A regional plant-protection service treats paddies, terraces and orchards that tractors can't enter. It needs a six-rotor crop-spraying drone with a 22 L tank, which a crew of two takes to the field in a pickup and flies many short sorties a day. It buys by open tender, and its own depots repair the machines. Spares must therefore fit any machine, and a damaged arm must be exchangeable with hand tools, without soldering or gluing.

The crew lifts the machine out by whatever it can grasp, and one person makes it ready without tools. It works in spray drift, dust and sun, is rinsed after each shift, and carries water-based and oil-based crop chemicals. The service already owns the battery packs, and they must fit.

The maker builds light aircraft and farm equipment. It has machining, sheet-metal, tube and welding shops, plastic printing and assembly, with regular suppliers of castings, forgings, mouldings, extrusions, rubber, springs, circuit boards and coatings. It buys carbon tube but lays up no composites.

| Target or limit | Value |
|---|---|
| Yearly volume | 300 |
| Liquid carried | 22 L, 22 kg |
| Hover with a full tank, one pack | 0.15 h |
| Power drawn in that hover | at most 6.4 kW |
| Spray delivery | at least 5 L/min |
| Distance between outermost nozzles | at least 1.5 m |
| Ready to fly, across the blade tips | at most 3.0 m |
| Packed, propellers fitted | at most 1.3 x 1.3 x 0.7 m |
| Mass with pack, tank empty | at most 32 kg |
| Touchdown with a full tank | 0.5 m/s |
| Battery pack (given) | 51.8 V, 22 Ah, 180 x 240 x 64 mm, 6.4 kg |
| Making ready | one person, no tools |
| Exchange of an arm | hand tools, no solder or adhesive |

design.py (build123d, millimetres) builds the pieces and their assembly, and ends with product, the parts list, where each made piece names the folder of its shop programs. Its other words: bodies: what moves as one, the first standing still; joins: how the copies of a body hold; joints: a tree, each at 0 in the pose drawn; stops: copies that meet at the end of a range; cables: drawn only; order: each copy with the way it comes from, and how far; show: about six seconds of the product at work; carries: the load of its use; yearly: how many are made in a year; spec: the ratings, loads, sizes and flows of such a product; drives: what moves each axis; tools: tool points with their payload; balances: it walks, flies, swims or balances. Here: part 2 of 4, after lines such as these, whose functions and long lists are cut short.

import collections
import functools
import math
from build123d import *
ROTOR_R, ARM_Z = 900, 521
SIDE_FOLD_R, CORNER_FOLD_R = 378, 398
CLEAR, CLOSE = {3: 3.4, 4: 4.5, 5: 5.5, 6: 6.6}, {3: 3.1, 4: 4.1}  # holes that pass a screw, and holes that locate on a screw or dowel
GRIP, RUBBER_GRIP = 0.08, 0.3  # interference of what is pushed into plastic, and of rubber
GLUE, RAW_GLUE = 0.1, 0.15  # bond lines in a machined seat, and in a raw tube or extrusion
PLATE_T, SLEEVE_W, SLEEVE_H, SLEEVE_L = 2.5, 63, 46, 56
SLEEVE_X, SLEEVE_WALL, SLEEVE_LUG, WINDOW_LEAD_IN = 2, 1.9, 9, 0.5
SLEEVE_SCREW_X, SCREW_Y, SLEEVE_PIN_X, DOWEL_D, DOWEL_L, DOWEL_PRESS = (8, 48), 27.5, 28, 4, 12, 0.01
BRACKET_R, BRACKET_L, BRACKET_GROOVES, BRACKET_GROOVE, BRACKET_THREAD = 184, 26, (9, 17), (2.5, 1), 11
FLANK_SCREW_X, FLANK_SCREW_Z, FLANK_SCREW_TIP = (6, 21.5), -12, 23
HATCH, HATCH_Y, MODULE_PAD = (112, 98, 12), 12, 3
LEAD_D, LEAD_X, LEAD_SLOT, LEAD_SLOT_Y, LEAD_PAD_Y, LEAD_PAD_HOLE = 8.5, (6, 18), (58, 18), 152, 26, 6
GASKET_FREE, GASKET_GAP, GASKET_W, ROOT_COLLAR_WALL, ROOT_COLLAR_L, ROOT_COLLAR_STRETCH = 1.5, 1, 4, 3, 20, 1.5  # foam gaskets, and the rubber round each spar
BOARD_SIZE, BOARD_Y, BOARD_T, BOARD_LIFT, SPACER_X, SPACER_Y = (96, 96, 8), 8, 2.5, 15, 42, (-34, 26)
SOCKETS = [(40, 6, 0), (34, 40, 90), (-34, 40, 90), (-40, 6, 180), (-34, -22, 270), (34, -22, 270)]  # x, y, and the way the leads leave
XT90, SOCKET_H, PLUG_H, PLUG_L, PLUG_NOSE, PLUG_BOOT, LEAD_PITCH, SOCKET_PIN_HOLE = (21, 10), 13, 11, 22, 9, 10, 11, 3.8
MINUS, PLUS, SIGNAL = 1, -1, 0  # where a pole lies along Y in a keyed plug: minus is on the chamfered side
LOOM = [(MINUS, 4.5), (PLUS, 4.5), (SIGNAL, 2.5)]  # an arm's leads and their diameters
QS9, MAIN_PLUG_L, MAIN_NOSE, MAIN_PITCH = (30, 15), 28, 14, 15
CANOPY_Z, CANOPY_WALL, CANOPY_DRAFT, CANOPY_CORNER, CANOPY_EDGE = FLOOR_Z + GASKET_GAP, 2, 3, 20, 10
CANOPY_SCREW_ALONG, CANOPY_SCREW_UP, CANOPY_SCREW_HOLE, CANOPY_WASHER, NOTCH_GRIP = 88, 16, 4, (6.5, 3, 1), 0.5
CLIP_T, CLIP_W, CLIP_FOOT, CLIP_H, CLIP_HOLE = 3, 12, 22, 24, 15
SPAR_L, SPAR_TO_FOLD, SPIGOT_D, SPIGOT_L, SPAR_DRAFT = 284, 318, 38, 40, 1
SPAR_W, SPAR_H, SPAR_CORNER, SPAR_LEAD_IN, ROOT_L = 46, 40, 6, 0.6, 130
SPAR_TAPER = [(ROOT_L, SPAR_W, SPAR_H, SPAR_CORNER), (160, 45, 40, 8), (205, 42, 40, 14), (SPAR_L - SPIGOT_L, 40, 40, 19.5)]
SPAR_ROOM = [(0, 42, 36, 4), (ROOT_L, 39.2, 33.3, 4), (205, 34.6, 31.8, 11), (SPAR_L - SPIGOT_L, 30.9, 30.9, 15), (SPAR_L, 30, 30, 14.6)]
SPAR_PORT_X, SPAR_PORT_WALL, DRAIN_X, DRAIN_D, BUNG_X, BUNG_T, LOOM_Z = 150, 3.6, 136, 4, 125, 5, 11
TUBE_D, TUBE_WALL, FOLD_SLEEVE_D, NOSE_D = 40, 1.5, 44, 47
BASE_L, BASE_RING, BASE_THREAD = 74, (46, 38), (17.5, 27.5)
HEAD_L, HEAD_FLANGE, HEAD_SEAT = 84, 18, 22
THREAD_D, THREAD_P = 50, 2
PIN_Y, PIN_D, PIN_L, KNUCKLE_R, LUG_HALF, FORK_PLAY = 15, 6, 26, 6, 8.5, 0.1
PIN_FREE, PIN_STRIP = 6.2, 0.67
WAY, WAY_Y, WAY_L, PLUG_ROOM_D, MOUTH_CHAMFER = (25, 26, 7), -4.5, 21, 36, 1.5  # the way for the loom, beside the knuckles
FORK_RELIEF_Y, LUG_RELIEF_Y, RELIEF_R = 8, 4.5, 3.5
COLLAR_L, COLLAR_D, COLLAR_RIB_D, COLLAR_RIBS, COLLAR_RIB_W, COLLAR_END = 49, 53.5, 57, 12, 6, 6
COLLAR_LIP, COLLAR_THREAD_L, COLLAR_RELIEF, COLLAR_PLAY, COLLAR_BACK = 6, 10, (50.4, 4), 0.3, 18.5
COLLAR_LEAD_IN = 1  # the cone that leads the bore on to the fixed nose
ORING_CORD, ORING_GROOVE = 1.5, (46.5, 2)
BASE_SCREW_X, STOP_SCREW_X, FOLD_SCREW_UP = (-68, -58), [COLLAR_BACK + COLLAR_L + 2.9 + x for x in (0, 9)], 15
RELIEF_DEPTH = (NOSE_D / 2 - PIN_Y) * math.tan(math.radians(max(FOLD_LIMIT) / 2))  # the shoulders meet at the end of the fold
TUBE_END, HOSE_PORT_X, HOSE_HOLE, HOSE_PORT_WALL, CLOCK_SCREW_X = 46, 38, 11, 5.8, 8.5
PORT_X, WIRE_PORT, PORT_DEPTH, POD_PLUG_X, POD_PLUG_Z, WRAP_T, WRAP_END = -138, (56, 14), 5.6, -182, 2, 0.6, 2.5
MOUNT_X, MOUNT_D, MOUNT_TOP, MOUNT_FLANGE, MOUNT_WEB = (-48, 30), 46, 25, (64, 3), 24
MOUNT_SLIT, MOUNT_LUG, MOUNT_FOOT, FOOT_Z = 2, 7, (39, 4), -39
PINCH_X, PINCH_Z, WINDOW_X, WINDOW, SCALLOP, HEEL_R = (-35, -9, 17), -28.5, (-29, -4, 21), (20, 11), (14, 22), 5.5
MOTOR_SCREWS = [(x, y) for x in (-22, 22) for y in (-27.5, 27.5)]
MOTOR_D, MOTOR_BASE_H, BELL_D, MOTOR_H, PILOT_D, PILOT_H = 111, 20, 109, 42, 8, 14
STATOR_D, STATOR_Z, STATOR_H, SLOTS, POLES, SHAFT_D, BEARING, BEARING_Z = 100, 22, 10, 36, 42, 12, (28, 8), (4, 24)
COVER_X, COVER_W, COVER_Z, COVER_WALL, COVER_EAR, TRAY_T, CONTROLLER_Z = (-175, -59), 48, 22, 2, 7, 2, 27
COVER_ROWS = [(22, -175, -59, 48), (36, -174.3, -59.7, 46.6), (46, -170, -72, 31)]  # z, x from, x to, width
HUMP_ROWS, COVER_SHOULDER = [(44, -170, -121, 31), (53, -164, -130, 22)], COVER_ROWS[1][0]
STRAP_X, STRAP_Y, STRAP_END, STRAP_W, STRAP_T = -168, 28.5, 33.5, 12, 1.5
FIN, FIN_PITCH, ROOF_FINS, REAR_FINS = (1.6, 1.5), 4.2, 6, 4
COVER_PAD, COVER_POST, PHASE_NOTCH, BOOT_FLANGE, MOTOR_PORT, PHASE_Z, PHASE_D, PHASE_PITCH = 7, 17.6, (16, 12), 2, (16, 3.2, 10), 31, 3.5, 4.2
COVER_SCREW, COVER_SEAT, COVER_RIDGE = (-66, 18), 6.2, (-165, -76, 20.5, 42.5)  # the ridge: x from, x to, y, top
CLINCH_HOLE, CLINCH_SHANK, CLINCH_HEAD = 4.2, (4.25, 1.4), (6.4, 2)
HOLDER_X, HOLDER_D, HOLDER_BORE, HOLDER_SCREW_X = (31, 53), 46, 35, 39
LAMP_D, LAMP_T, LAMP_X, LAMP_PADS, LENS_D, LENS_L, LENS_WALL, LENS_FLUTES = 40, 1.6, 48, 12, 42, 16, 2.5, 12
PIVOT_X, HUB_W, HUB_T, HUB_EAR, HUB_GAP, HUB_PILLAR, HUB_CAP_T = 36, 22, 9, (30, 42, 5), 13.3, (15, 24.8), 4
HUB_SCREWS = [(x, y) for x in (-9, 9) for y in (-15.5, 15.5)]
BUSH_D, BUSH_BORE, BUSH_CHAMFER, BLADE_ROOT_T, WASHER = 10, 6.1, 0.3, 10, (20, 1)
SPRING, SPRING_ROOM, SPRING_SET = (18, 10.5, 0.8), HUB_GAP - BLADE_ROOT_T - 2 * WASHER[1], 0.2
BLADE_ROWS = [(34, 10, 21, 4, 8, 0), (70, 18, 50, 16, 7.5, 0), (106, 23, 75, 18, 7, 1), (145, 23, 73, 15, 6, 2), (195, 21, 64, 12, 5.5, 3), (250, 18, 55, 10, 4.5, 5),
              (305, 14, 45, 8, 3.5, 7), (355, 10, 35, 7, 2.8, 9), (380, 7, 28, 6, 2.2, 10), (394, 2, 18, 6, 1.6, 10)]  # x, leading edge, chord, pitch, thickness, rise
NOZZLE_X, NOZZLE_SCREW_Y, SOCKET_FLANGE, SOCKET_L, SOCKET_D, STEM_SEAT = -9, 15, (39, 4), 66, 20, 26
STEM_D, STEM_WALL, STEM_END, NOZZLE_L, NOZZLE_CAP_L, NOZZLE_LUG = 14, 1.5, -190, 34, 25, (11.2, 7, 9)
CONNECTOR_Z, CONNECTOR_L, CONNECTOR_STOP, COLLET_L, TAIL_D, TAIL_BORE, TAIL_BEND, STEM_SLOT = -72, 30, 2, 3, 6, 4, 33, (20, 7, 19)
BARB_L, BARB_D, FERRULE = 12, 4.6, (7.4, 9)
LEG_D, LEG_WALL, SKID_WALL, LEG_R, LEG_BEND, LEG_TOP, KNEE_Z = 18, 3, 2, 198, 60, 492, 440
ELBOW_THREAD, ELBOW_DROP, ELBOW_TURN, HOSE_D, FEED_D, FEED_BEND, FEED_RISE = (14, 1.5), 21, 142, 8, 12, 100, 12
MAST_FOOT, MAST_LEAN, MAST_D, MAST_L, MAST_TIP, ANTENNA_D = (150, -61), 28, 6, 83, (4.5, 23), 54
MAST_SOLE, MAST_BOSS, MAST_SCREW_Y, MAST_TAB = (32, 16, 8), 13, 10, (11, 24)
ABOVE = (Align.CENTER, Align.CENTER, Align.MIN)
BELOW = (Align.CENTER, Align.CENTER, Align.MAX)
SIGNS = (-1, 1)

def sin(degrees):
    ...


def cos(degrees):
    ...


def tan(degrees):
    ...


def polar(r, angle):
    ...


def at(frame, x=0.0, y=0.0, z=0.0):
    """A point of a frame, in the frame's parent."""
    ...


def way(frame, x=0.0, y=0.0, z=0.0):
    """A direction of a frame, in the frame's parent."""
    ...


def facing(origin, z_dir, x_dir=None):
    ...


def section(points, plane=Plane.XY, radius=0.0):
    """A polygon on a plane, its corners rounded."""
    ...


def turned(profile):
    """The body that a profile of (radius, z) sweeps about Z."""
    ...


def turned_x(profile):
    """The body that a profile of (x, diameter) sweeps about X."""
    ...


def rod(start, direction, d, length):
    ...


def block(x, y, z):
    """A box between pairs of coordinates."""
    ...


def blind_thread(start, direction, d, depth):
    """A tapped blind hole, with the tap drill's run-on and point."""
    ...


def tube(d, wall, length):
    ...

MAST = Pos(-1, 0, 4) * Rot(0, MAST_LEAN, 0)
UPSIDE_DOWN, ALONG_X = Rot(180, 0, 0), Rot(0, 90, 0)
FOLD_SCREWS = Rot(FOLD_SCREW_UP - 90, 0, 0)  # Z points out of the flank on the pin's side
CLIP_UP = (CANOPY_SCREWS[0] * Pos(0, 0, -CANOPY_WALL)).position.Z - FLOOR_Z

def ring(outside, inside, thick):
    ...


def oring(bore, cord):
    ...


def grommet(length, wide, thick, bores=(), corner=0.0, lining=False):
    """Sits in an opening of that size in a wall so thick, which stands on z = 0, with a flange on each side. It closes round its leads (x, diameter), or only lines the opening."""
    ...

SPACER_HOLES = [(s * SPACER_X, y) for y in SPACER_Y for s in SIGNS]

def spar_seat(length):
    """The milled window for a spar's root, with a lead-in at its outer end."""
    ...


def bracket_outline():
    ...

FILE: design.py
def make_leg_bracket():
    """Slid on dry and placed by the leg socket's screws; the adhesive is then injected through the holes of the flank screws, which pinch the spar."""
    wide, deep = BRACKET_GROOVE
    with BuildPart() as bracket:
        extrude(Plane.YZ * bracket_outline(), BRACKET_L)
        add(spar_seat(BRACKET_L), mode=Mode.SUBTRACT)
        with Locations(*[(x, 0, SLEEVE_H / 2) for x in BRACKET_GROOVES]):
            Box(wide, SLEEVE_W, deep, align=BELOW, mode=Mode.SUBTRACT)
        for s in SIGNS:
            add(blind_thread((LEG_R - BRACKET_R, s * SCREW_Y, -SLEEVE_H / 2), (0, 0, 1), 4, BRACKET_THREAD), mode=Mode.SUBTRACT)
        for x in FLANK_SCREW_X:
            add(rod((x, -SLEEVE_W, FLANK_SCREW_Z), (0, 1, 0), 3, 2 * SLEEVE_W), mode=Mode.SUBTRACT)
    return bracket.part


def make_canopy_clip():
    lean = Vector(-sin(CANOPY_DRAFT), cos(CANOPY_DRAFT))
    with BuildPart() as clip:
        inner = Vector(-CLIP_T / tan(45 - CANOPY_DRAFT / 2), CLIP_T)
        tip = lean * CLIP_H
        with BuildSketch(Plane.XZ) as profile:
            with BuildLine():
                Polyline((0, 0), tip, tip - Vector(lean.Y, -lean.X) * CLIP_T, inner, (-CLIP_FOOT, CLIP_T), (-CLIP_FOOT, 0), close=True)
            make_face()
            fillet(profile.vertices().sort_by_distance(inner)[0], CLIP_T)
            fillet(profile.vertices().sort_by_distance((0, 0))[0], 2 * CLIP_T)
        extrude(amount=CLIP_W / 2, both=True)
        add(rod((-CLIP_HOLE, 0, 0), (0, 0, 1), 3, CLIP_T), mode=Mode.SUBTRACT)
        add(rod((-CLIP_UP * tan(CANOPY_DRAFT), 0, CLIP_UP), (-lean.Y, 0, lean.X), 3, CLIP_T), mode=Mode.SUBTRACT)
    return clip.part


def make_canopy_washer():
    return ring(*CANOPY_WASHER)


def socket_frame(x, y, heading, z=0.0):
    """An arm's socket stands on the board: X is up, and Z the way its leads leave."""
    return facing((x, y, z), (*polar(1, heading), 0), (0, 0, 1))


def socket_pins(x, y, heading):
    """The minus and the plus pin of an arm's socket."""
    return [tuple(at(socket_frame(x, y, heading), 0, pole * LEAD_PITCH / 2))[:2] for pole in (MINUS, PLUS)]


def make_power_board():
    with BuildPart() as board:
        with BuildSketch():
            with Locations((0, BOARD_Y)):
                RectangleRounded(*BOARD_SIZE)
        extrude(amount=BOARD_T)
        with Locations(*SPACER_HOLES):
            Hole(1.6)
        with Locations(*[(s * x, LEAD_PAD_Y) for x in LEAD_X for s in SIGNS]):
            Hole(LEAD_PAD_HOLE / 2)
        with Locations(*[pin for socket in SOCKETS for pin in socket_pins(*socket)]):
            Hole(SOCKET_PIN_HOLE / 2)
    return board.part


def keyed_outline(size, wall):
    w, h = MINUS * (size[0] / 2 - wall), size[1] / 2 - wall
    return [(-w, -h), (w - 2 * MINUS, -h), (w, 2 - h), (w, h - 2), (w - 2 * MINUS, h), (-w, h)]


def keyed_body(size, length, nose=0.0, mouth=0.0):
    """A plug or socket of that width and thickness along X, with a nose behind x = 0 or a mouth in its far end."""
    key = functools.partial(keyed_outline, size)
    with BuildPart() as part:
        extrude(section(key(0), Plane.YZ), length, (1, 0, 0))
        if nose:
            extrude(section(key(1 - GRIP / 2), Plane.YZ), nose, (-1, 0, 0))
        if mouth:
            extrude(section(key(1), Plane.YZ.offset(length)), mouth, (-1, 0, 0), mode=Mode.SUBTRACT)
    return part.part


def make_arm_socket():
    return keyed_body(XT90, SOCKET_H, mouth=PLUG_NOSE)


def make_arm_plug():
    """Its leads leave at a right angle, toward +Z."""
    with BuildPart() as plug:
        add(keyed_body(XT90, PLUG_H, nose=PLUG_NOSE))
        add(block((1.5, PLUG_H - 1.5), (2 - XT90[0] / 2, XT90[0] / 2 - 2), (0, PLUG_BOOT)))
    return plug.part


def make_pod_socket():
    return keyed_body(XT90, PLUG_L, mouth=PLUG_NOSE)


def make_pod_plug():
    return keyed_body(XT90, PLUG_L, nose=PLUG_NOSE)


def make_plug_wrap():
    """Self-fusing tape, wound over a pod's mated plugs and closed on their leads."""
    with BuildPart() as wrap:
        extrude(section(keyed_outline(XT90, -WRAP_T), Plane.YZ), PLUG_L + WRAP_END, both=True)
        chamfer([e for e in wrap.edges().filter_by(Axis.Y) if abs(e.center().X) > PLUG_L], WRAP_END - 0.5)
        extrude(section(keyed_outline(XT90, 0), Plane.YZ), PLUG_L, both=True, mode=Mode.SUBTRACT)
        for pole, d in LOOM:
            add(rod((-2 * PLUG_L, pole * LEAD_PITCH / 2, 0), (1, 0, 0), d, 4 * PLUG_L), mode=Mode.SUBTRACT)
    return wrap.part


def make_battery_socket():
    return keyed_body(QS9, MAIN_PLUG_L, mouth=MAIN_NOSE)


def make_main_plug():
    return keyed_body(QS9, MAIN_PLUG_L, nose=MAIN_NOSE)


def module(length, width, high, pad, fan=0.0):
    """A cased module on its adhesive pad, with a row of sockets in its +Y side."""
    with BuildPart() as part:
        Box(*pad, MODULE_PAD, align=ABOVE)
        with BuildSketch(Plane.XY.offset(MODULE_PAD)):
            RectangleRounded(length, width, 4)
        extrude(amount=high)
        chamfer(part.edges().group_by(Axis.Z)[-1], 1)
        with Locations((0, width / 2, MODULE_PAD + high / 2)):
            with GridLocations(12, 0, int(length // 14), 1):
                Box(9, 4, 5, mode=Mode.SUBTRACT)
        if fan:
            with BuildSketch(Plane.XY.offset(MODULE_PAD + high)):
                Circle(fan / 2)
                Circle(fan / 5, mode=Mode.SUBTRACT)
                with PolarLocations(fan / 3, 7):
                    Rectangle(fan / 2, 2, rotation=25, mode=Mode.SUBTRACT)
            extrude(amount=-5, mode=Mode.SUBTRACT)
    return part.part


def make_flight_controller():
    return module(72, 48, 18, (56, 36))


def make_power_module():
    return module(46, 34, 12, (36, 26))


def make_bus_hub():
    return module(46, 36, 12, (36, 26))


def make_radio():
    return module(42, 50, 16, (32, 30), fan=30)


def make_mast_foot():
    with BuildPart() as foot:
        with BuildSketch():
            SlotOverall(*MAST_SOLE[:2], rotation=90)
        extrude(amount=MAST_SOLE[2])
        with Locations(MAST):
            Cylinder(MAST_BOSS / 2, 22, align=ABOVE)
            Cylinder(MAST_D / 2 + RAW_GLUE, 23, align=ABOVE, mode=Mode.SUBTRACT)
        with GridLocations(0, 2 * MAST_SCREW_Y, 1, 2):
            Hole(1.2)
    return foot.part


MAST_OUTSIDE = [(MAST_L, MAST_TIP[0] - 0.6), (MAST_L - 0.3, MAST_TIP[0]), (MAST_L - MAST_TIP[1], MAST_TIP[0]), (MAST_L - MAST_TIP[1] - 1, MAST_D), (0, MAST_D)]


def make_mast():
    return turned([(0, MAST_L), *[(d / 2, z) for z, d in MAST_OUTSIDE], (0, 0)])


def make_antenna():
    """The mast's upper end is at the origin."""
    r = ANTENNA_D / 2
    with BuildPart() as antenna:
        add(turned([(0, 3), (r - 4, 3), (r, 6), (r, 13), (r - 3, 16), (r - 9, 17.5), (r - 9.5, 17), (r - 10, 17.6), (0, 18.5)]))
        with Locations(Rot(0, MAST_LEAN, 0) * Pos(0, 0, 7)):
            Cylinder(4, 15, align=BELOW)
        with Locations(Rot(0, MAST_LEAN, 0)):
            Cylinder(MAST_TIP[0] / 2 + 0.05, 17, align=BELOW, mode=Mode.SUBTRACT)
    return antenna.part


# ================================================================ Spars and folds

def spar_section(x, wide, high, corner, draft=SPAR_DRAFT):
    """A rounded rectangle across X whose flanks lean in from the middle, for the mould."""
    w, h = wide / 2, high / 2
    lean = max(tan(draft), 1e-3) * h
    centre = Vector(w - lean - corner, h - corner)
    points = [(-w + lean + corner, h), (centre.X, h), centre + Vector(*polar(corner, 45)), centre + Vector(*polar(corner, 2)), (w, 0)]
    a, b, c, d, e = (Vector(p) for p in points)
    flip = lambda p, sx, sy: Vector(x, sx * p.X, sy * p.Y)
    edges = []
    for s in (1, -1):
        edges += [Edge.make_line(flip(a, s, s), flip(b, s, s)), Edge.make_three_point_arc(flip(b, s, s), flip(c, s, s), flip(d, s, s)), Edge.make_line(flip(d, s, s), flip(e, s, s)),
                  Edge.make_line(flip(e, s, s), flip(d, s, -s)), Edge.make_three_point_arc(flip(d, s, -s), flip(c, s, -s), flip(b, s, -s))]
    return Face(Wire(edges))


def spar_taper():
    with BuildPart() as taper:
        loft([spar_section(*row) for row in SPAR_TAPER])
    return taper.part


def spar_room():
    with BuildPart() as room:
        loft([Plane.YZ.offset(x) * rounded(w, h, r) for x, w, h, r in SPAR_ROOM], ruled=True)
    return room.part


def rounded(wide, high, corner):
    with BuildSketch() as outline:
        RectangleRounded(wide, high, corner)
    return outline.sketch


def make_spar():
    """Its root is milled and its spigot turned, for the bonded seats. The spray hose enters from below, and what leaks runs out of the drain."""
    with BuildPart() as spar:
        extrude(Plane.YZ * rounded(SPAR_W, SPAR_H, SPAR_CORNER), ROOT_L)
        add(spar_taper())
        add(rod((SPAR_L - SPIGOT_L, 0, 0), (1, 0, 0), SPIGOT_D, SPIGOT_L))
        ends = spar.faces().sort_by(Axis.X)
        chamfer(ends[0].edges() + ends[-1].edges(), SPAR_LEAD_IN)
        add(spar_room(), mode=Mode.SUBTRACT)
        for x in BASE_SCREW_X:
            add(rod((SPAR_TO_FOLD + x, 0, 0), way(FOLD_SCREWS, 0, 0, 1), CLEAR[3], SPIGOT_D), mode=Mode.SUBTRACT)
        add(rod((SLEEVE_X + SLEEVE_PIN_X, -SPAR_W, 0), (0, 1, 0), 4, 2 * SPAR_W), mode=Mode.SUBTRACT)
        for x, d in ((SPAR_PORT_X, HOSE_HOLE), (DRAIN_X, DRAIN_D)):
            add(rod((x, 0, 0), (0, 0, -1), d, SPAR_H), mode=Mode.SUBTRACT)
    return spar.part


BUNG = (SPAR_ROOM[1][1] + 2, SPAR_ROOM[1][2] + 2, SPAR_ROOM[1][3] + 1)
BUNG_HOLES = [(-pole * LEAD_PITCH / 2, LOOM_Z, d) for pole, d in LOOM]


def make_spar_bung():
    """Closed-cell foam, bonded in just inboard of the drain, which shuts the bay off from the arm. The loom's plug is pushed through its slit, which isn't drawn"""
    with BuildPart() as bung:
        extrude(rounded(*BUNG), BUNG_T)
        for y, z, d in BUNG_HOLES:
            with Locations((y, z)):
                Hole(d / 2)
    return bung.part


def make_spar_grommet():
    return grommet(HOSE_HOLE, HOSE_HOLE, SPAR_PORT_WALL, [(0, HOSE_D)])


def make_spar_plug():
    return grommet(HOSE_HOLE, HOSE_HOLE, SPAR_PORT_WALL)


def fold_cuts(side, bands, relief_y):
    """What is milled off a fold half's nose. side: -1 for the base, 1 for the head; bands: the heights of its knuckles."""
    far, r = NOSE_D, KNUCKLE_R
    with BuildPart() as cuts:
        add(block((0, -side * far), (-far, far), (-far, far)))
        add(block((0, side * RELIEF_DEPTH), (relief_y, far), (-far, far)))
        for low, high in bands:
            add(block((0, side * RELIEF_DEPTH), (0, PIN_Y + r), (low, high)), mode=Mode.SUBTRACT)
            add(rod((0, PIN_Y, low), (0, 0, 1), 2 * r, high - low), mode=Mode.SUBTRACT)
        fillet([cuts.edges().sort_by_distance((side * RELIEF_DEPTH / 2, relief_y, s * bands[0][1]))[0] for s in SIGNS], RELIEF_R)
    return cuts.part


def way_outline(grow=0.0):
    """Across X. The arm's angled plug passes it, leads trailing, with 0.6 to spare at its corners."""
    return Plane.YZ * Pos(WAY_Y, 0) * rounded(WAY[0] + 2 * grow, WAY[1] + 2 * grow, WAY[2] + grow)


MOUTH_END, MOUTH_INSET = -1, 1


def loom_way(side, length):
    """The way through a fold half's nose. Its edge is chamfered round the side away from the pin, where the loom runs out of the joint face."""
    deep = MOUTH_INSET + MOUTH_CHAMFER
    with BuildPart() as cut:
        extrude(way_outline(MOUTH_CHAMFER), side * deep, taper=45)
        add(block((-deep, deep), (MOUTH_END, NOSE_D), (-NOSE_D, NOSE_D)), mode=Mode.SUBTRACT)
        with Locations(*[(0, MOUTH_END, s * (WAY[1] / 2 - MOUTH_INSET)) for s in SIGNS]):
            add(turned_x([(0, 0), (0, 2 * deep), (side * deep, 0)]))
        extrude(way_outline(), side * length)
    return cut.part


FORK_BANDS = [(LUG_HALF + FORK_PLAY, PIN_L / 2), (-PIN_L / 2, -LUG_HALF - FORK_PLAY)]
LUG_BANDS = [(-LUG_HALF, LUG_HALF)]
BASE_OUTSIDE = [(-BASE_L, FOLD_SLEEVE_D - 1), (0.5 - BASE_L, FOLD_SLEEVE_D), (-BASE_RING[1] - 1, FOLD_SLEEVE_D), (-BASE_RING[1], BASE_RING[0]), (-BASE_THREAD[1] - 2, BASE_RING[0]),
                (-BASE_THREAD[1], THREAD_D), (-BASE_THREAD[0] - 1.5, THREAD_D), (-BASE_THREAD[0], NOSE_D), (KNUCKLE_R, NOSE_D)]
BASE_INSIDE = [(-BASE_L, SPIGOT_D + 2 * GLUE + 1), (0.5 - BASE_L, SPIGOT_D + 2 * GLUE), (SPIGOT_L + 0.5 - BASE_L, SPIGOT_D + 2 * GLUE), (SPIGOT_L + 0.5 - BASE_L, PLUG_ROOM_D),
               (-WAY_L, PLUG_ROOM_D)]
HEAD_OUTSIDE = [(-KNUCKLE_R, NOSE_D), (HEAD_FLANGE, NOSE_D), (HEAD_FLANGE, FOLD_SLEEVE_D), (HEAD_L - 2, FOLD_SLEEVE_D), (HEAD_L, FOLD_SLEEVE_D - 1.4)]
HEAD_INSIDE = [(HEAD_SEAT, TUBE_D + 2 * GLUE), (HEAD_L - 0.4, TUBE_D + 2 * GLUE), (HEAD_L, TUBE_D + 2 * GLUE + 0.8)]


def make_fold_base():
    """The fixed half: socket for the spar, M50 x 2 for the collar, and a fork that holds the pin. Behind the way the plug has room to step over to the spar's axis."""
    with BuildPart() as base:
        add(turned_x([*BASE_OUTSIDE, (KNUCKLE_R, 0), (-WAY_L, 0), *BASE_INSIDE[::-1]]))
        add(fold_cuts(-1, FORK_BANDS, FORK_RELIEF_Y), mode=Mode.SUBTRACT)
        add(block((0, -RELIEF_DEPTH), (0, PIN_Y), (FORK_BANDS[1][1], FORK_BANDS[0][0])), mode=Mode.SUBTRACT)
        add([block((0, KNUCKLE_R), (0, PIN_Y), (s * PIN_L / 2, s * NOSE_D)) for s in SIGNS], mode=Mode.SUBTRACT)
        add(loom_way(-1, WAY_L), mode=Mode.SUBTRACT)
        add(rod((0, PIN_Y, -PIN_L), (0, 0, 1), PIN_D, 2 * PIN_L), mode=Mode.SUBTRACT)
        for x in BASE_SCREW_X:
            add(rod((x, 0, 0), way(FOLD_SCREWS, 0, 0, 1), 3, FOLD_SLEEVE_D), mode=Mode.SUBTRACT)
    return base.part


def make_fold_head():
    """The moving half: a lug that turns stiffly on the pin, a flange for the collar's lip, and a socket for the tube.
    A folded arm puts 29 MPa on the edges of the lug's bore, and 220 MPa when two people lift the craft by its pods (64 N m)."""
    with BuildPart() as head:
        add(turned_x([*HEAD_OUTSIDE, *HEAD_INSIDE[::-1], (HEAD_SEAT, 0), (-KNUCKLE_R, 0)]))
        add(fold_cuts(1, LUG_BANDS, LUG_RELIEF_Y), mode=Mode.SUBTRACT)
        add(loom_way(1, HEAD_SEAT), mode=Mode.SUBTRACT)
        add(rod((0, PIN_Y, -PIN_L), (0, 0, 1), PIN_D, 2 * PIN_L), mode=Mode.SUBTRACT)
        for x in STOP_SCREW_X:
            add(rod((x, 0, 0), way(FOLD_SCREWS, 0, 0, 1), 3, FOLD_SLEEVE_D), mode=Mode.SUBTRACT)
    return head.part


def collar_section():
    with BuildSketch() as profile:
        with PolarLocations(COLLAR_D / 2, COLLAR_RIBS):
            RectangleRounded(2 * (COLLAR_RIB_D - COLLAR_D), COLLAR_RIB_W, 0.5)
        Circle(COLLAR_RIB_D / 2, mode=Mode.INTERSECT)
        Circle(COLLAR_D / 2)
    return profile.sketch


LIP_X, LIP_D, ORING_X = COLLAR_L - COLLAR_LIP, FOLD_SLEEVE_D + 0.3, COLLAR_L - COLLAR_LIP / 2
COLLAR_END_D, COLLAR_BORE = COLLAR_D - 0.5, NOSE_D + COLLAR_PLAY
COLLAR_BORE_X = COLLAR_THREAD_L + COLLAR_RELIEF[1]
COLLAR_MOUTH = [(COLLAR_BORE_X, THREAD_D - THREAD_P), (COLLAR_BORE_X + COLLAR_LEAD_IN, COLLAR_BORE)]
COLLAR_OUTSIDE = [(0, COLLAR_END_D - 0.8), (0.4, COLLAR_END_D), (COLLAR_END, COLLAR_END_D), (COLLAR_END + 2.5, COLLAR_RIB_D + 1),
                  (COLLAR_L - COLLAR_END - 2.5, COLLAR_RIB_D + 1), (COLLAR_L - COLLAR_END, COLLAR_END_D), (COLLAR_L - 1.5, COLLAR_END_D), (COLLAR_L, COLLAR_END_D - 3)]
COLLAR_INSIDE = [(0, THREAD_D), (COLLAR_THREAD_L, THREAD_D), (COLLAR_THREAD_L, COLLAR_RELIEF[0]), (COLLAR_BORE_X, COLLAR_RELIEF[0]),
                 *COLLAR_MOUTH, (LIP_X, COLLAR_BORE), (LIP_X, LIP_D), (ORING_X - ORING_GROOVE[1] / 2, LIP_D),
                 (ORING_X - ORING_GROOVE[1] / 2, ORING_GROOVE[0]), (ORING_X + ORING_GROOVE[1] / 2, ORING_GROOVE[0]), (ORING_X + ORING_GROOVE[1] / 2, LIP_D), (COLLAR_L, LIP_D)]


def make_lock_collar():
    """Slides over the open joint and screws on the base; its lip draws the head's flange home. Thread and lip are anodised and greased."""
    with BuildPart() as collar:
        extrude(Plane.YZ * collar_section(), COLLAR_L)
        add(turned_x(COLLAR_OUTSIDE + COLLAR_INSIDE[::-1]), mode=Mode.INTERSECT)
    return collar.part


def make_oring():
    return oring(FOLD_SLEEVE_D, ORING_CORD)


def make_pin():
    """A spring pin of two coils, drawn at its free size. Fork and lug are reamed alike, hard anodised and greased, so it springs 0.2 into both and follows their wear.
    Its friction, about 3 N m, keeps a folded arm where it is put."""
    r, gap, seam = PIN_FREE / 2, 0.04, 20
    between = r - PIN_STRIP - gap / 2
    with BuildPart() as pin:
        with BuildSketch():
            Circle(r)
            Circle(r - 2 * PIN_STRIP - gap, mode=Mode.SUBTRACT)
            SlotArc(Edge.make_circle(between, start_angle=seam, end_angle=360 - seam), gap, mode=Mode.SUBTRACT)
            for s in SIGNS:  # the strip's outer and inner end
                with PolarLocations(between + s * PIN_STRIP, 1, s * (seam + 1)):
                    Rectangle(2 * PIN_STRIP, gap, mode=Mode.SUBTRACT)
        extrude(amount=PIN_L)
        add(turned([(0, 0), (r - 0.4, 0), (r + 0.1, 1.5), (r + 0.1, PIN_L - 1.5), (r - 0.4, PIN_L), (0, PIN_L)]), mode=Mode.INTERSECT)
    return pin.part


def arm_tube(reach):
    """Roll-wrapped carbon tube. The stop screws and the mount's clocking screw stand in close holes, and so set the rotor's axis upright."""
    with BuildPart() as part:
        add(tube(TUBE_D, TUBE_WALL, reach + TUBE_END - HEAD_SEAT).moved(Pos(HEAD_SEAT, 0, 0) * ALONG_X))
        for x, direction, d in (*[(x, way(FOLD_SCREWS, 0, 0, 1), CLOSE[3]) for x in STOP_SCREW_X], (reach + HOSE_PORT_X, (0, 0, -1), HOSE_HOLE),
                                (reach + CLOCK_SCREW_X, (0, -1, 0), CLOSE[3]), (reach + HOLDER_SCREW_X, (0, -1, 0), CLEAR[3])):
            add(rod((x, 0, 0), direction, d, TUBE_D), mode=Mode.SUBTRACT)
        with BuildSketch():
            with Locations((reach + PORT_X, 0)):
                SlotOverall(*WIRE_PORT)
        extrude(amount=TUBE_D, mode=Mode.SUBTRACT)
    return part.part


def make_side_tube():
    return arm_tube(ROTOR_R - SIDE_FOLD_R)


def make_corner_tube():
    return arm_tube(ROTOR_R - CORNER_FOLD_R)


# ================================================================ Pods

def mount_section():
    (wide, thick), (foot_w, foot_t), lug = MOUNT_FLANGE, MOUNT_FOOT, MOUNT_SLIT / 2 + MOUNT_LUG
    half = [(wide / 2, MOUNT_TOP), (wide / 2, MOUNT_TOP - thick), (MOUNT_WEB / 2, MOUNT_TOP - thick), (MOUNT_WEB / 2, 0), (lug, 0), (lug, FOOT_Z + foot_t), (foot_w / 2, FOOT_Z + foot_t), (foot_w / 2, FOOT_Z)]
    with BuildSketch() as profile:
        add(section(half + [(-y, z) for y, z in half[::-1]], radius=0.5))
        Circle(MOUNT_D / 2)
        Circle(TUBE_D / 2, mode=Mode.SUBTRACT)
    return profile.sketch


def mount_heel(end, s):
    """The edge to which the lugs are cut back at one end of a mount, in X and Z."""
    x, top = PINCH_X[-1 if s > 0 else 0] + s * 6, -MOUNT_D / 2 - 0.5
    with BuildLine() as heel:
        FilletPolyline((end + s, top + 1), (x, top - abs(end - x)), (x, FOOT_Z - 1), radius=HEEL_R)
    return heel.wire()

def make_motor_mount():
    length, middle = MOUNT_X[1] - MOUNT_X[0], sum(MOUNT_X) / 2
    with BuildPart() as mount:
        extrude(Plane.YZ.offset(MOUNT_X[0]) * mount_section(), length)
        with Locations((middle, 0, -10)):
            Box(length, MOUNT_SLIT, 40, align=BELOW, mode=Mode.SUBTRACT)
        with BuildSketch(Plane.XZ):
            with Locations(*[(x, 0) for x in WINDOW_X]):
                SlotOverall(*WINDOW, rotation=90)
        extrude(amount=MOUNT_D, both=True, mode=Mode.SUBTRACT)
        for end, s in zip(MOUNT_X, SIGNS):
            heel = mount_heel(end, s)
            with BuildSketch(Plane.XZ):
                with BuildLine():
                    add(heel)
                    Polyline(heel @ 0, (end + s, FOOT_Z - 1), heel @ 1)
                make_face()
            extrude(amount=MOUNT_D, both=True, mode=Mode.SUBTRACT)
        for x in SCALLOP_X:
            for s in SIGNS:
                add(rod((x, s * SCALLOP[1], FOOT_Z), (0, 0, 1), SCALLOP[0], MOUNT_FOOT[1] + 1), mode=Mode.SUBTRACT)
        for x in PINCH_X:
            add(rod((x, 0, PINCH_Z), (0, -1, 0), CLEAR[4], 12), mode=Mode.SUBTRACT)
            add(rod((x, 0, PINCH_Z), (0, 1, 0), 4, 12), mode=Mode.SUBTRACT)
        for s in SIGNS:
            add(rod((NOZZLE_X, s * NOZZLE_SCREW_Y, FOOT_Z), (0, 0, 1), 3, MOUNT_FOOT[1]), mode=Mode.SUBTRACT)
        add(rod((CLOCK_SCREW_X, 0, 0), (0, -1, 0), 3, MOUNT_D), mode=Mode.SUBTRACT)
        with Locations(*[(x, y, MOUNT_TOP) for x, y in MOTOR_SCREWS]):
            Hole(CLEAR[4] / 2, MOUNT_FLANGE[1])
    return mount.part


SCALLOP_X = [(a + b) / 2 for a, b in zip(PINCH_X, PINCH_X[1:])]
MOTOR_HUB_R, MOTOR_THREAD_L, LID_UNDER = 18, 10, MOTOR_H - 8.5


def make_motor_base():
    r, seat, top = MOTOR_D / 2, BEARING[0] / 2, BEARING_Z[1] + BEARING[1]
    fins = [point for z in (4, 8, 12) for point in ((r, z), (r - 0.8, z + 0.4), (r - 0.8, z + 1.4), (r, z + 1.8))]
    with BuildPart() as base:
        add(turned([(seat, 0), (r - 2, 0), (r, 2), *fins, (r, MOTOR_BASE_H - 1), (r - 1, MOTOR_BASE_H), (r - 2.5, MOTOR_BASE_H), (r - 2.5, 3), (MOTOR_HUB_R, 3), (MOTOR_HUB_R, top),
                    (seat, top), (seat, BEARING_Z[1]), (seat - 2, BEARING_Z[1]), (seat - 2, BEARING_Z[0] + BEARING[1]), (seat, BEARING_Z[0] + BEARING[1])]))
        with Locations(*MOTOR_SCREWS):
            Cylinder(5, MOTOR_THREAD_L, align=ABOVE)
            Hole(2)
        with PolarLocations(46, 12, start_angle=15):
            Cylinder(4.5, 3, align=ABOVE, mode=Mode.SUBTRACT)
        add(block((-r - 1, 6 - r), (-MOTOR_PORT[0] / 2, MOTOR_PORT[0] / 2), MOTOR_PORT[1:]), mode=Mode.SUBTRACT)
    return base.part


@functools.cache
def make_motor_stator():
    r = STATOR_D / 2
    with BuildPart() as stator:
        with BuildSketch(Plane.XY.offset(STATOR_Z)):
            Circle(r - 10)
            Circle(r - 14, mode=Mode.SUBTRACT)
            Circle(MOTOR_HUB_R + 3)
            with PolarLocations(r - 21, 6):
                Rectangle(18, 4)
            with PolarLocations(r - 5.5, SLOTS):
                Rectangle(10.8, 3.2)
            Circle(MOTOR_HUB_R, mode=Mode.SUBTRACT)
        extrude(amount=STATOR_H)
    return stator.part


def make_motor_winding():
    r = STATOR_D / 2
    with BuildPart() as winding:
        add(ring(2 * r - 8, 2 * r - 14, 2.5).moved(Pos(0, 0, STATOR_Z - 5)))
        with Locations((0, 0, STATOR_Z + STATOR_H / 2)):
            with PolarLocations(r - 5.5, SLOTS):
                Box(8, 6.4, STATOR_H + 6)
                Box(8, 3.2, STATOR_H, mode=Mode.SUBTRACT)
    return winding.part


def make_motor_bearing():
    outer, inner, high = BEARING[0] / 2, SHAFT_D / 2, BEARING[1]
    side = [(inner, 0), (inner + 2.5, 0), (inner + 2.5, 0.5), (outer - 2, 0.5), (outer - 2, 0), (outer, 0)]
    return turned(side + [(r, high - z) for r, z in side[::-1]])  # 6001-2RS


def make_motor_shaft():
    r, low, top = SHAFT_D / 2, BEARING_Z[0], BEARING_Z[1] + BEARING[1]
    return turned([(0, low - 2), (r + 2, low - 2), (r + 2, low), (r, low), (r, top), (r + 2, top), (r + 2, LID_UNDER), (r, LID_UNDER), (r, MOTOR_H),
                   (PILOT_D / 2, MOTOR_H), (PILOT_D / 2, MOTOR_H + PILOT_H - 0.6), (PILOT_D / 2 - 0.6, MOTOR_H + PILOT_H), (0, MOTOR_H + PILOT_H)])


def make_motor_bell():
    r = BELL_D / 2
    with BuildPart() as bell:
        add(turned([(SHAFT_D / 2, LID_UNDER), (22, LID_UNDER), (24, MOTOR_H - 2.2), (r - 3, MOTOR_H - 3.6), (r - 3, MOTOR_H - 8), (r, MOTOR_H - 8), (r, MOTOR_H - 2.6),
                    (r - 0.8, MOTOR_H - 1.8), (25, MOTOR_H - 0.4), (24, MOTOR_H), (23, MOTOR_H), (23, MOTOR_H - 0.6), (21.5, MOTOR_H - 0.6), (21.5, MOTOR_H), (SHAFT_D / 2, MOTOR_H)]))
        with Locations((0, 0, MOTOR_H)):
            with PolarLocations(11.5, 8):
                Hole(1.25, 3)
        with Locations((0, 0, MOTOR_H - 5.3)):
            with PolarLocations(r - 2, 18):
                Box(8, 13, 3, mode=Mode.SUBTRACT)
        with Locations(*[(-y, x) for x, y in HUB_SCREWS]):
            Hole(2)
    return bell.part


def make_motor_magnets():
    r, low = BELL_D / 2, MOTOR_BASE_H + 1
    with BuildPart() as magnets:
        add(ring(BELL_D, BELL_D - 3.6, MOTOR_H - 8 - low).moved(Pos(0, 0, low)))
        with Locations((0, 0, STATOR_Z + STATOR_H / 2)):
            with PolarLocations(r - 2.7, POLES):
                Box(2.6, 6, STATOR_H + 1)
    return magnets.part


def tray_outline():
    (back, front), w, prong = COVER_X, COVER_W / 2, MOUNT_FLANGE[0] / 2
    half = [(back, STRAP_END), (STRAP_X + 6, STRAP_END), (STRAP_X + 9, w), (front + 2, w), (front + 12, prong), (MOTOR_SCREWS[0][0] + 7, prong),
            (MOTOR_SCREWS[0][0] + 7, MOUNT_WEB / 2 + 3), (MOUNT_X[0] - 2, MOUNT_WEB / 2 + 3)]
    return section(half + [(x, -y) for x, y in half[::-1]], radius=2)


def tray_blank():
    with BuildSketch() as blank:
        add(tray_outline())
        for (x, y), d in ((MOTOR_SCREWS[1], 4), ((STRAP_X, STRAP_Y), 3)):
            with Locations((x, y), (x, -y)):
                Circle(CLEAR[d] / 2, mode=Mode.SUBTRACT)
        with Locations((PORT_X, 0)):
            SlotOverall(*WIRE_PORT, mode=Mode.SUBTRACT)
    return blank.sketch


def make_controller_tray():
    with BuildPart() as tray:
        extrude(tray_blank(), TRAY_T, (0, 0, 1))
        with Locations(*[(COVER_SCREW[0], s * COVER_SCREW[1]) for s in SIGNS]):
            Hole(CLINCH_HOLE / 2)
    return tray.part


def make_clinch_nut():
    """Pressed into the tray from below; its head bears on z = 0."""
    (shank, long), (head, high) = CLINCH_SHANK, CLINCH_HEAD
    return turned([(1.5, -high), (head / 2, -high), (head / 2, 0), (shank / 2, 0), (shank / 2, long), (1.5, long)])


def make_tray_grommet():
    """Lines the port through tray and tube; the controller's mated plugs pass it."""
    return grommet(*WIRE_PORT, PORT_DEPTH, lining=True)


def cover_body(inside=False):
    """The controller's cover as a solid, or the room in it."""
    shifts = {False: [(0, 0)] * 5, True: [(0, COVER_WALL), (0.8, COVER_WALL), (COVER_WALL, 1), (COVER_WALL, 1.2), (COVER_WALL, 1.2)]}[inside]
    rings = [Pos((x0 + x1) / 2, 0, z - down) * rounded(x1 - x0 - 2 * inset, wide - 2 * inset, 4 - inset) for (z, x0, x1, wide), (down, inset) in zip(COVER_ROWS + HUMP_ROWS, shifts)]
    with BuildPart() as body:
        loft(rings[:3], ruled=True)
        loft(rings[3:], ruled=True)
    return body.part


def cover_fins():
    """They run lengthwise over the roof ahead of the hump, and down the hump's back."""
    (roof, _, front, _), (low, back, foot, _), (top, crest, _, _), (wide, high) = COVER_ROWS[-1], *HUMP_ROWS, FIN
    with BuildPart() as fins:
        with BuildSketch(Plane.XY.offset(roof)):
            with Locations(((foot - 5 + front - 1) / 2, 0)):
                with GridLocations(0, FIN_PITCH, 1, ROOF_FINS):
                    SlotOverall(front - 1 - foot + 5, wide)
        extrude(amount=high, taper=5)
        with BuildSketch(Plane.XY.offset(roof)):
            with Locations(((back + crest + 1) / 2, 0)):
                with GridLocations(0, FIN_PITCH, 1, REAR_FINS):
                    Rectangle(crest + 1 - back, wide + 0.2)
        rear = extrude(amount=top - roof, taper=2, mode=Mode.PRIVATE)
        add(rear & extrude(section([(back, roof), (crest - 1, top), (foot, top), (foot, roof)], Plane.XZ), COVER_W, both=True, mode=Mode.PRIVATE))
    return fins.part


def cover_skin():
    with BuildPart() as skin:
        add(cover_body())
        with BuildSketch(Plane.XY.offset(COVER_Z)):
            with Locations((STRAP_X, 0)):
                SlotCenterToCenter(2 * STRAP_Y, 7.5, rotation=90)
        extrude(amount=COVER_EAR, taper=3)
        back, front, y, top = COVER_RIDGE
        with BuildSketch(Plane.XY.offset(COVER_SHOULDER)):
            with Locations(*[((back + front) / 2, s * y) for s in SIGNS]):
                SlotOverall(front - back, 3)
        extrude(amount=top - COVER_SHOULDER, taper=5)
        add(cover_fins())
        with Locations(*[(COVER_SCREW[0], s * COVER_SCREW[1], COVER_SHOULDER) for s in SIGNS]):
            Cone(COVER_SEAT / 2, COVER_SEAT / 2 + 0.6, 11, align=ABOVE, mode=Mode.SUBTRACT)
    return skin.part


def phase_notch(grow=0.0):
    """The notch for the phases in the cover's front wall, across X."""
    half, top = PHASE_NOTCH[0] / 2 + grow, COVER_Z + PHASE_NOTCH[1] + grow
    return section([(-half, COVER_Z), (half, COVER_Z), (half - 1, top), (1 - half, top)], Plane.YZ.offset(COVER_X[1]))


def cover_room():
    x, y = COVER_SCREW
    with BuildPart() as room:
        add(cover_body(True))
        for s in SIGNS:  # corner posts for the front screws
            loft([Pos(x + 4, s * (y + 4), COVER_Z + up) * rounded(COVER_POST + 2 * grow, COVER_POST + 2 * grow, 4.8 + grow) for up, grow in ((0, 0), (24, 1))], mode=Mode.SUBTRACT)
        with BuildPart() as notch:
            extrude(phase_notch(), 5, (-1, 0, 0))
            add(cover_body(), mode=Mode.INTERSECT)
    return room.part


COVER_PADS = [(x, s * y) for x, y in (COVER_SCREW, (STRAP_X, STRAP_Y)) for s in SIGNS]


def cover_casting():
    """It stands on a pad at each screw. Between them its rim is set back by the thickness of the squeezed gasket."""
    with BuildPart() as casting:
        add(cover_skin())
        add(cover_room(), mode=Mode.SUBTRACT)
        split(bisect_by=Plane.XY.offset(COVER_Z + GASKET_GAP))
        with Locations(*[(x, y, COVER_Z) for x, y in COVER_PADS]):
            Cone(COVER_PAD / 2 - 0.1, COVER_PAD / 2, GASKET_GAP, align=ABOVE)
        with Locations(*[(COVER_SCREW[0], s * COVER_SCREW[1], COVER_Z) for s in SIGNS]):
            Cone(CLEAR[3] / 2 + 0.65, CLEAR[3] / 2, COVER_SHOULDER - COVER_Z, align=ABOVE, mode=Mode.SUBTRACT)
    return casting.part


def make_controller_cover():
    """Motor and controller are a matched set, their phases soldered and potted. They come off upward together, after the screws of motor, cover and strap."""
    with BuildPart() as cover:
        add(cover_casting())
        for s in SIGNS:
            add(rod((STRAP_X, s * STRAP_Y, COVER_Z), (0, 0, 1), 3, COVER_EAR), mode=Mode.SUBTRACT)
    return cover.part


def cover_gasket_edges():
    """Its outline and its window, as corners with their radii."""
    (back, front), half, (x, y), reach = COVER_X, COVER_W / 2, COVER_SCREW, COVER_POST / 2 - 3
    window = [(front - GASKET_W, y - reach, 1), (x - reach, y - reach, 4), (x - reach, half - GASKET_W, 1), (back + GASKET_W, half - GASKET_W, 1)]
    return [side + [(x, -y, r) for x, y, r in side[::-1]] for side in ([(front, half, 4), (back, half, 4)], window)]


def make_cover_gasket():
    """Closed-cell foam, stuck on the tray. It runs under the cover's rim and the phases' boot, and round the pads of the front screws."""
    with BuildPart() as gasket:
        with BuildSketch():
            for corners, mode in zip(cover_gasket_edges(), (Mode.ADD, Mode.SUBTRACT)):
                with BuildSketch(mode=Mode.PRIVATE) as edge:
                    add(section([corner[:2] for corner in corners]))
                    for x, y, r in corners:
                        fillet(edge.vertices().sort_by_distance((x, y))[0], r)
                add(edge.sketch, mode=mode)
            with Locations(*COVER_PADS[:2]):
                Circle(COVER_PAD / 2, mode=Mode.SUBTRACT)
        extrude(amount=GASKET_FREE, dir=(0, 0, 1))
    return gasket.part


PHASES = [n * PHASE_PITCH for n in (-1, 0, 1)]


def phase_boot_body():
    (wide, low, high), front, wall, sole, grip = MOTOR_PORT, COVER_X[1], -MOTOR_D / 2, COVER_Z + GASKET_GAP, RUBBER_GRIP / 2
    with BuildPart() as body:
        extrude(phase_notch(RUBBER_GRIP), COVER_WALL + 1, (-1, 0, 0))
        extrude(phase_notch(BOOT_FLANGE), wall - front, (1, 0, 0))
        add(block((wall, wall + 2.5), (-wide / 2 - grip, wide / 2 + grip), (MOUNT_TOP + low - grip, MOUNT_TOP + high + grip)))
        split(bisect_by=Plane.XY.offset(sole))
    return body.part


def make_phase_boot():
    """Threaded on the phases. It fills the cover's notch and the motor's port, and its flange is shut in between them."""
    with BuildPart() as boot:
        add(phase_boot_body())
        for y in PHASES:
            add(rod((COVER_X[1] - 10, y, PHASE_Z), (1, 0, 0), PHASE_D, 20), mode=Mode.SUBTRACT)
    return boot.part


def make_controller():
    """Board, capacitors under the hump, transistors, and the heat spreader that is potted against the roof."""
    roof = COVER_ROWS[-1][0] - COVER_WALL
    with BuildPart() as controller:
        add(block((-164, -76), (-18, 18), (CONTROLLER_Z, CONTROLLER_Z + 1.6)))
        with Locations((-147, 0, CONTROLLER_Z + 1)):
            with GridLocations(12, 10.4, 2, 2):
                Cylinder(5, 20, align=ABOVE)
        with Locations((-98, 0, CONTROLLER_Z + 1)):
            with GridLocations(13, 24, 3, 2):
                Box(10, 8, 3.5, align=ABOVE)
        add(block((-117, -79), (-13, 13), (CONTROLLER_Z + 4, roof)))
    return controller.part


def make_controller_strap():
    r, t, top = TUBE_D / 2, STRAP_T, COVER_Z - TRAY_T
    with BuildPart() as strap:
        with BuildSketch(Plane.YZ) as profile:
            with BuildLine():
                Polyline((r, 0), (r, top), (STRAP_END, top), (STRAP_END, top - t), (r + t, top - t), (r + t, 0))
                CenterArc((0, 0), r, 270, 90)
                CenterArc((0, 0), r + t, 270, 90)
                Line((0, -r), (0, -r - t))
            make_face()
            fillet(profile.vertices().sort_by_distance((r, top))[0], 2 * t)
            fillet(profile.vertices().sort_by_distance((r + t, top - t))[0], t)
            mirror(about=Plane.YZ)
        extrude(amount=STRAP_W / 2, both=True)
        with GridLocations(0, 2 * STRAP_Y, 1, 2):
            Hole(CLEAR[3] / 2)
    return strap.part


HOLDER_OUTSIDE = [(HOLDER_X[0], HOLDER_D - 0.8), (HOLDER_X[0] + 0.4, HOLDER_D), (HOLDER_X[1] - 0.3, HOLDER_D), (HOLDER_X[1], HOLDER_D - 0.6)]
HOLDER_INSIDE = [(HOLDER_X[0], TUBE_D + 1), (HOLDER_X[0] + 0.4, TUBE_D + 2 * GLUE), (TUBE_END, TUBE_D + 2 * GLUE), (TUBE_END, HOLDER_BORE), (LAMP_X, HOLDER_BORE),
                 (LAMP_X, LENS_D + 2 * GLUE), (HOLDER_X[1] - 0.3, LENS_D + 2 * GLUE), (HOLDER_X[1], LENS_D + 0.8)]


def make_lamp_holder():
    with BuildPart() as holder:
        add(turned_x(HOLDER_OUTSIDE + HOLDER_INSIDE[::-1]))
        add(rod((HOSE_PORT_X, 0, -10), (0, 0, -1), HOSE_HOLE, 15), mode=Mode.SUBTRACT)
        add(rod((HOLDER_SCREW_X, -10, 0), (0, -1, 0), 3, 15), mode=Mode.SUBTRACT)
    return holder.part


def make_lamp_board():
    with BuildPart() as board:
        Cylinder(LAMP_D / 2, LAMP_T, align=ABOVE)
    return board.part


def lens_body():
    r = LENS_D / 2
    with BuildPart() as body:
        add(turned([(0, 0), (r, 0), (r, 2.5), (r - 0.4, LENS_L - 3), (r - 3, LENS_L - 0.6), (8, LENS_L - 0.6), (6, LENS_L), (4.5, LENS_L), (3.5, LENS_L - 0.6), (0, LENS_L - 0.6)]))
        with Locations((0, 0, 4)):
            with PolarLocations(r + 2.2, LENS_FLUTES):
                Cone(2.9, 3.6, LENS_L - 4, align=ABOVE, mode=Mode.SUBTRACT)
    return body.part


def make_lamp_lens():
    r = LENS_D / 2 - LENS_WALL
    with BuildPart() as lens:
        add(lens_body())
        add(turned([(0, 0), (r, 0), (r - 0.8, LENS_L - 4.5), (r - 2.2, LENS_L - 0.6 - LENS_WALL), (0, LENS_L - 0.6 - LENS_WALL)]), mode=Mode.SUBTRACT)
    return lens.part


# ================================================================ Propellers

def hub_bar():
    with BuildSketch() as bar:
        SlotCenterToCenter(2 * PIVOT_X, HUB_W)
    return bar.sketch


def hub_ears():
    return rounded(HUB_EAR[0], HUB_EAR[1], 5.5)


def hub_outline():
    with BuildSketch() as outline:
        add([hub_bar(), hub_ears()])
        fillet([v for v in outline.vertices() if abs(abs(v.X) - HUB_EAR[0] / 2) + abs(abs(v.Y) - HUB_W / 2) < 0.01], 3.5)
    return outline.sketch


def make_propeller_hub():
    """The pillars carry the cap, and stop each blade a quarter turn either side of spread."""
    with BuildPart() as hub:
        extrude(hub_outline(), HUB_EAR[2])
        extrude(hub_bar(), HUB_T)
        for s in SIGNS:
            add(block((s * HUB_PILLAR[0], s * HUB_PILLAR[1]), (-HUB_W / 2, HUB_W / 2), (HUB_T, HUB_T + HUB_GAP)))
        Hole(PILOT_D / 2 + 0.015)
        with Locations(*HUB_SCREWS):
            Hole(CLEAR[4] / 2)
        with GridLocations(2 * PIVOT_X, 0, 2, 1):
            Hole(3)
    return hub.part


def hub_cap_outline():
    with BuildSketch() as outline:
        add(hub_bar())
        SlotOverall(26, 10, mode=Mode.SUBTRACT)
    return outline.sketch


def make_hub_cap():
    with BuildPart() as cap:
        extrude(hub_cap_outline(), HUB_CAP_T)
        with GridLocations(2 * PIVOT_X, 0, 2, 1):
            Hole(BUSH_BORE / 2)
    return cap.part


def make_blade_bush():
    with BuildPart() as bush:
        add(ring(BUSH_D, BUSH_BORE, HUB_GAP))
        chamfer(bush.edges().filter_by(GeomType.CIRCLE).sort_by(SortBy.RADIUS)[-2:], BUSH_CHAMFER)
    return bush.part


def make_blade_washer():
    return ring(WASHER[0], BUSH_D + 0.2, WASHER[1])


def make_blade_spring():
    """DIN 137 A M10, 2 high when free. Flattened to 1.3, it presses the friction washers on the root with about 300 N: 1 N m."""
    outside, inside, thick = SPRING
    rise, half = SPRING_ROOM + SPRING_SET - thick, outside / 2 + 0.1
    with BuildPart() as spring:
        with BuildSketch(Plane.XZ):
            with BuildLine():
                for z in (0, thick):
                    ThreePointArc((-half, z), (0, z + rise), (half, z))
                for s in SIGNS:
                    Line((s * half, 0), (s * half, thick))
            make_face()
        extrude(amount=half, both=True)
        add(ring(outside, inside, 2 * SPRING_ROOM), mode=Mode.INTERSECT)
    return spring.part


def aerofoil(x, lead, chord, pitch, thick, rise, hand):
    def point(along, up):
        u, v = lead - along * chord, up * thick
        return Vector(x, hand * (u * cos(pitch) - v * sin(pitch)), rise + u * sin(pitch) + v * cos(pitch))
    camber = min(x / 400, 0.3)
    upper = [(1, 0.04), (0.75, 0.3 + camber * 0.7), (0.35, 0.5 + camber), (0.08, 0.33 + camber * 0.3), (0, 0)]
    lower = [(0.08, -0.33 + camber * 0.3), (0.35, -0.5 + camber), (0.75, -0.3 + camber * 0.7), (1, -0.04)]
    points = [point(*p) for p in upper + lower]
    return Face(Wire([Edge.make_spline(points, parameters=[0, 2.5, 6.5, 9.2, 10.4, 11.6, 14.3, 18.3, 20.8]), Edge.make_line(points[-1], points[0])]))


def blade(hand):
    """Along X from its pivot; hand 1 turns anticlockwise seen from above."""
    with BuildPart() as part:
        loft([aerofoil(*row, hand) for row in BLADE_ROWS])
        with BuildSketch():
            with Locations((BLADE_ROWS[0][0] / 2 - 3, 0)):
                SlotCenterToCenter(BLADE_ROWS[0][0] - 6, HUB_W)
        extrude(amount=BLADE_ROOT_T / 2, both=True)
        Hole(BUSH_D / 2 + 0.05)
    return part.part


def make_blade_ccw():
    return blade(1)


def make_blade_cw():
    return blade(-1)


# ================================================================ Nozzles

def nozzle_socket_body():
    """Hangs from z = 0."""
    (flange, thick), r = SOCKET_FLANGE, SOCKET_D / 2
    with BuildPart() as body:
        add(turned([(0, 0), (flange / 2, 0), (flange / 2 - 0.06, -thick), (r + 1, -thick), (r - 0.2, -SOCKET_L), (0, -SOCKET_L)]))
        fillet(body.edges().filter_by(GeomType.CIRCLE).group_by(Axis.Z)[1].sort_by(SortBy.RADIUS)[0], 1)
        rings = [Pos((r - 2 + reach) / 2, 0, z) * rounded(reach - r + 2, wide, 0.4) for z, reach, wide in ((-thick, 18, 2.4), (-thick - 20, 12, 1.6))]
        rib = loft(rings, ruled=True, mode=Mode.PRIVATE)
        with PolarLocations(0, 6):
            add(rib)
        fillet(body.edges(Select.NEW), 0.6)
    return body.part


def nozzle_socket_rooms():
    """The cored pocket from above, and the stem's seat from below."""
    seat, r = STEM_SEAT - SOCKET_L, STEM_D / 2
    with BuildPart() as pocket:
        add(turned([(0, 0), (r + 1.2, 0), (r + 0.4, seat + 2.5), (0, seat + 2.5)]))
        fillet(pocket.edges().filter_by(GeomType.CIRCLE).sort_by(Axis.Z)[0], 1)
    return pocket.part, turned([(0, seat), (r + 0.02, seat), (r + 0.27, -SOCKET_L), (0, -SOCKET_L)])


def make_nozzle_socket():
    with BuildPart() as socket:
        add(nozzle_socket_body())
        add(nozzle_socket_rooms(), mode=Mode.SUBTRACT)
        with GridLocations(0, 2 * NOZZLE_SCREW_Y, 1, 2):
            Hole(CLEAR[3] / 2)
    return socket.part


STEM_L = FOOT_Z - SOCKET_L + STEM_SEAT - STEM_END


# The nozzle's hose leaves the connector, and turns through two like bends on to the stem's axis.
TAIL_TURN = math.degrees(math.acos(1 - (HOSE_PORT_X - NOZZLE_X) / 2 / TAIL_BEND))
TAIL_TOP = CONNECTOR_Z - CONNECTOR_L / 2 - COLLET_L
TAIL_LOW = TAIL_TOP - 2 * TAIL_BEND * sin(TAIL_TURN)


def make_nozzle_stem():
    """Carbon tube, with a slot where the hose goes in."""
    long, wide, up = STEM_SLOT
    with BuildPart() as stem:
        add(tube(STEM_D, STEM_WALL, STEM_L))
        with BuildSketch(Plane.YZ):
            with Locations((0, TAIL_LOW + up - STEM_END)):
                SlotOverall(long, wide, rotation=90)
        extrude(amount=STEM_D, mode=Mode.SUBTRACT)
    return stem.part


def make_nozzle_hose():
    """From the connector's stop, in through the stem's slot, and down over the nozzle's barb."""
    top, low = Vector(HOSE_PORT_X, 0, TAIL_TOP), Vector(NOZZLE_X, 0, TAIL_LOW)
    start = Vector(HOSE_PORT_X, 0, CONNECTOR_Z - CONNECTOR_STOP / 2)
    with BuildPart() as hose:
        with BuildLine() as path:
            Line(start, top)
            bend = TangentArc(top, (top + low) / 2, tangent=(0, 0, -1))
            TangentArc(bend @ 1, low, tangent=bend % 1)
            Line(low, (NOZZLE_X, 0, STEM_END))
        with BuildSketch(Plane(origin=start, z_dir=(0, 0, -1))):
            Circle(TAIL_D / 2)
            Circle(TAIL_BORE / 2, mode=Mode.SUBTRACT)
        sweep(path=path.line)
    return hose.part


def make_hose_ferrule():
    """Crimped on the hose over the barb."""
    return ring(FERRULE[0], TAIL_D - GRIP, FERRULE[1])


def make_nozzle():
    """Body with its anti-drip valve toward +X; the stem ends at z = 0, and the barb for the hose stands inside it."""
    barb = [point for z in (BARB_L, BARB_L - 4, BARB_L - 8) for point in ((TAIL_BORE / 2, z), (BARB_D / 2, z - 3), (TAIL_BORE / 2, z - 3))]
    with BuildPart() as nozzle:
        add(turned([(STEM_D / 2, 12), (9.5, 12), (9.5, -2), (8, -3), (8, -NOZZLE_L), (0, -NOZZLE_L), (0, 0), (STEM_D / 2, 0)]))
        with Locations((0, 0, NOZZLE_LUG[1])):
            with Locations((0, 10)):
                Box(6, 5, 7)
            with Locations((0, -NOZZLE_LUG[0])):
                Box(NOZZLE_LUG[2], 6.5, 7)
        add(block((-0.5, 0.5), (0, -20), (1, 12)), mode=Mode.SUBTRACT)
        add(rod((0, -NOZZLE_LUG[0], NOZZLE_LUG[1]), (-1, 0, 0), CLEAR[3], 10), mode=Mode.SUBTRACT)
        add(rod((0, -NOZZLE_LUG[0], NOZZLE_LUG[1]), (1, 0, 0), 3, 10), mode=Mode.SUBTRACT)
        add(turned([(0, BARB_L), *barb, (TAIL_BORE / 2, 0), (0, 0)]))
        add(turned_x([(4, 0), (4, 18), (12, 22), (19, 22), (19, 16), (34, 16), (36, 13), (36, 0)]).moved(Pos(0, 0, -13)))
        with BuildSketch(Plane.YZ.offset(21)):
            with Locations((0, -13)):
                Circle(13)
                with PolarLocations(13, 8):
                    Circle(1.6)
        extrude(amount=9)
        # down the barb, across to the valve's chamber, and back to the tip
        for start, direction, d, length in (((0, 0, BARB_L), (0, 0, -1), 2.8, BARB_L + 8.5), ((0, 0, -7), (1, 0, 0), 2.6, 15), ((14, 0, -13), (1, 0, 0), 16, 3),
                                            ((0, 0, -13), (1, 0, 0), 3.6, 15), ((0, 0, -10.5), (0, 0, -1), 4, NOZZLE_L)):
            add(rod(start, direction, d, length), mode=Mode.SUBTRACT)
    return nozzle.part


def make_nozzle_cap():
    top, low = 3 - NOZZLE_L, -NOZZLE_L - NOZZLE_CAP_L + 3
    with BuildPart() as cap:
        add(turned([(8, top), (12, top), (13, top - 3), (13, top - 13), (9, low + 5), (5, low + 3), (4, low), (0.6, low), (2, -NOZZLE_L), (8, -NOZZLE_L)]))
        with Locations((0, 0, top - 11)):
            with GridLocations(0, 27, 1, 2):
                Box(5, 9, 16)
    return cap.part


def make_hose_grommet():
    return grommet(HOSE_HOLE, HOSE_HOLE, HOSE_PORT_WALL, [(0, HOSE_D)])


def make_port_plug():
    return grommet(HOSE_HOLE, HOSE_HOLE, HOSE_PORT_WALL)


def make_connector():
    """The arm's hose goes in from above and the nozzle's from below, each through a collet and up to the stop in the middle."""
    end, stop, wide, narrow = CONNECTOR_L / 2, CONNECTOR_STOP / 2, HOSE_D / 2, (TAIL_D - GRIP) / 2
    return turned([(narrow, -end), (7, -end), (7, -4), (6, -3), (6, 3), (7, 4), (7, end), (wide, end), (wide, stop), (TAIL_BORE / 2, stop), (TAIL_BORE / 2, -stop), (narrow, -stop)])


def make_connector_collet():
    return ring(13, HOSE_D, COLLET_L)


def make_tail_collet():
    return ring(11, TAIL_D, COLLET_L)
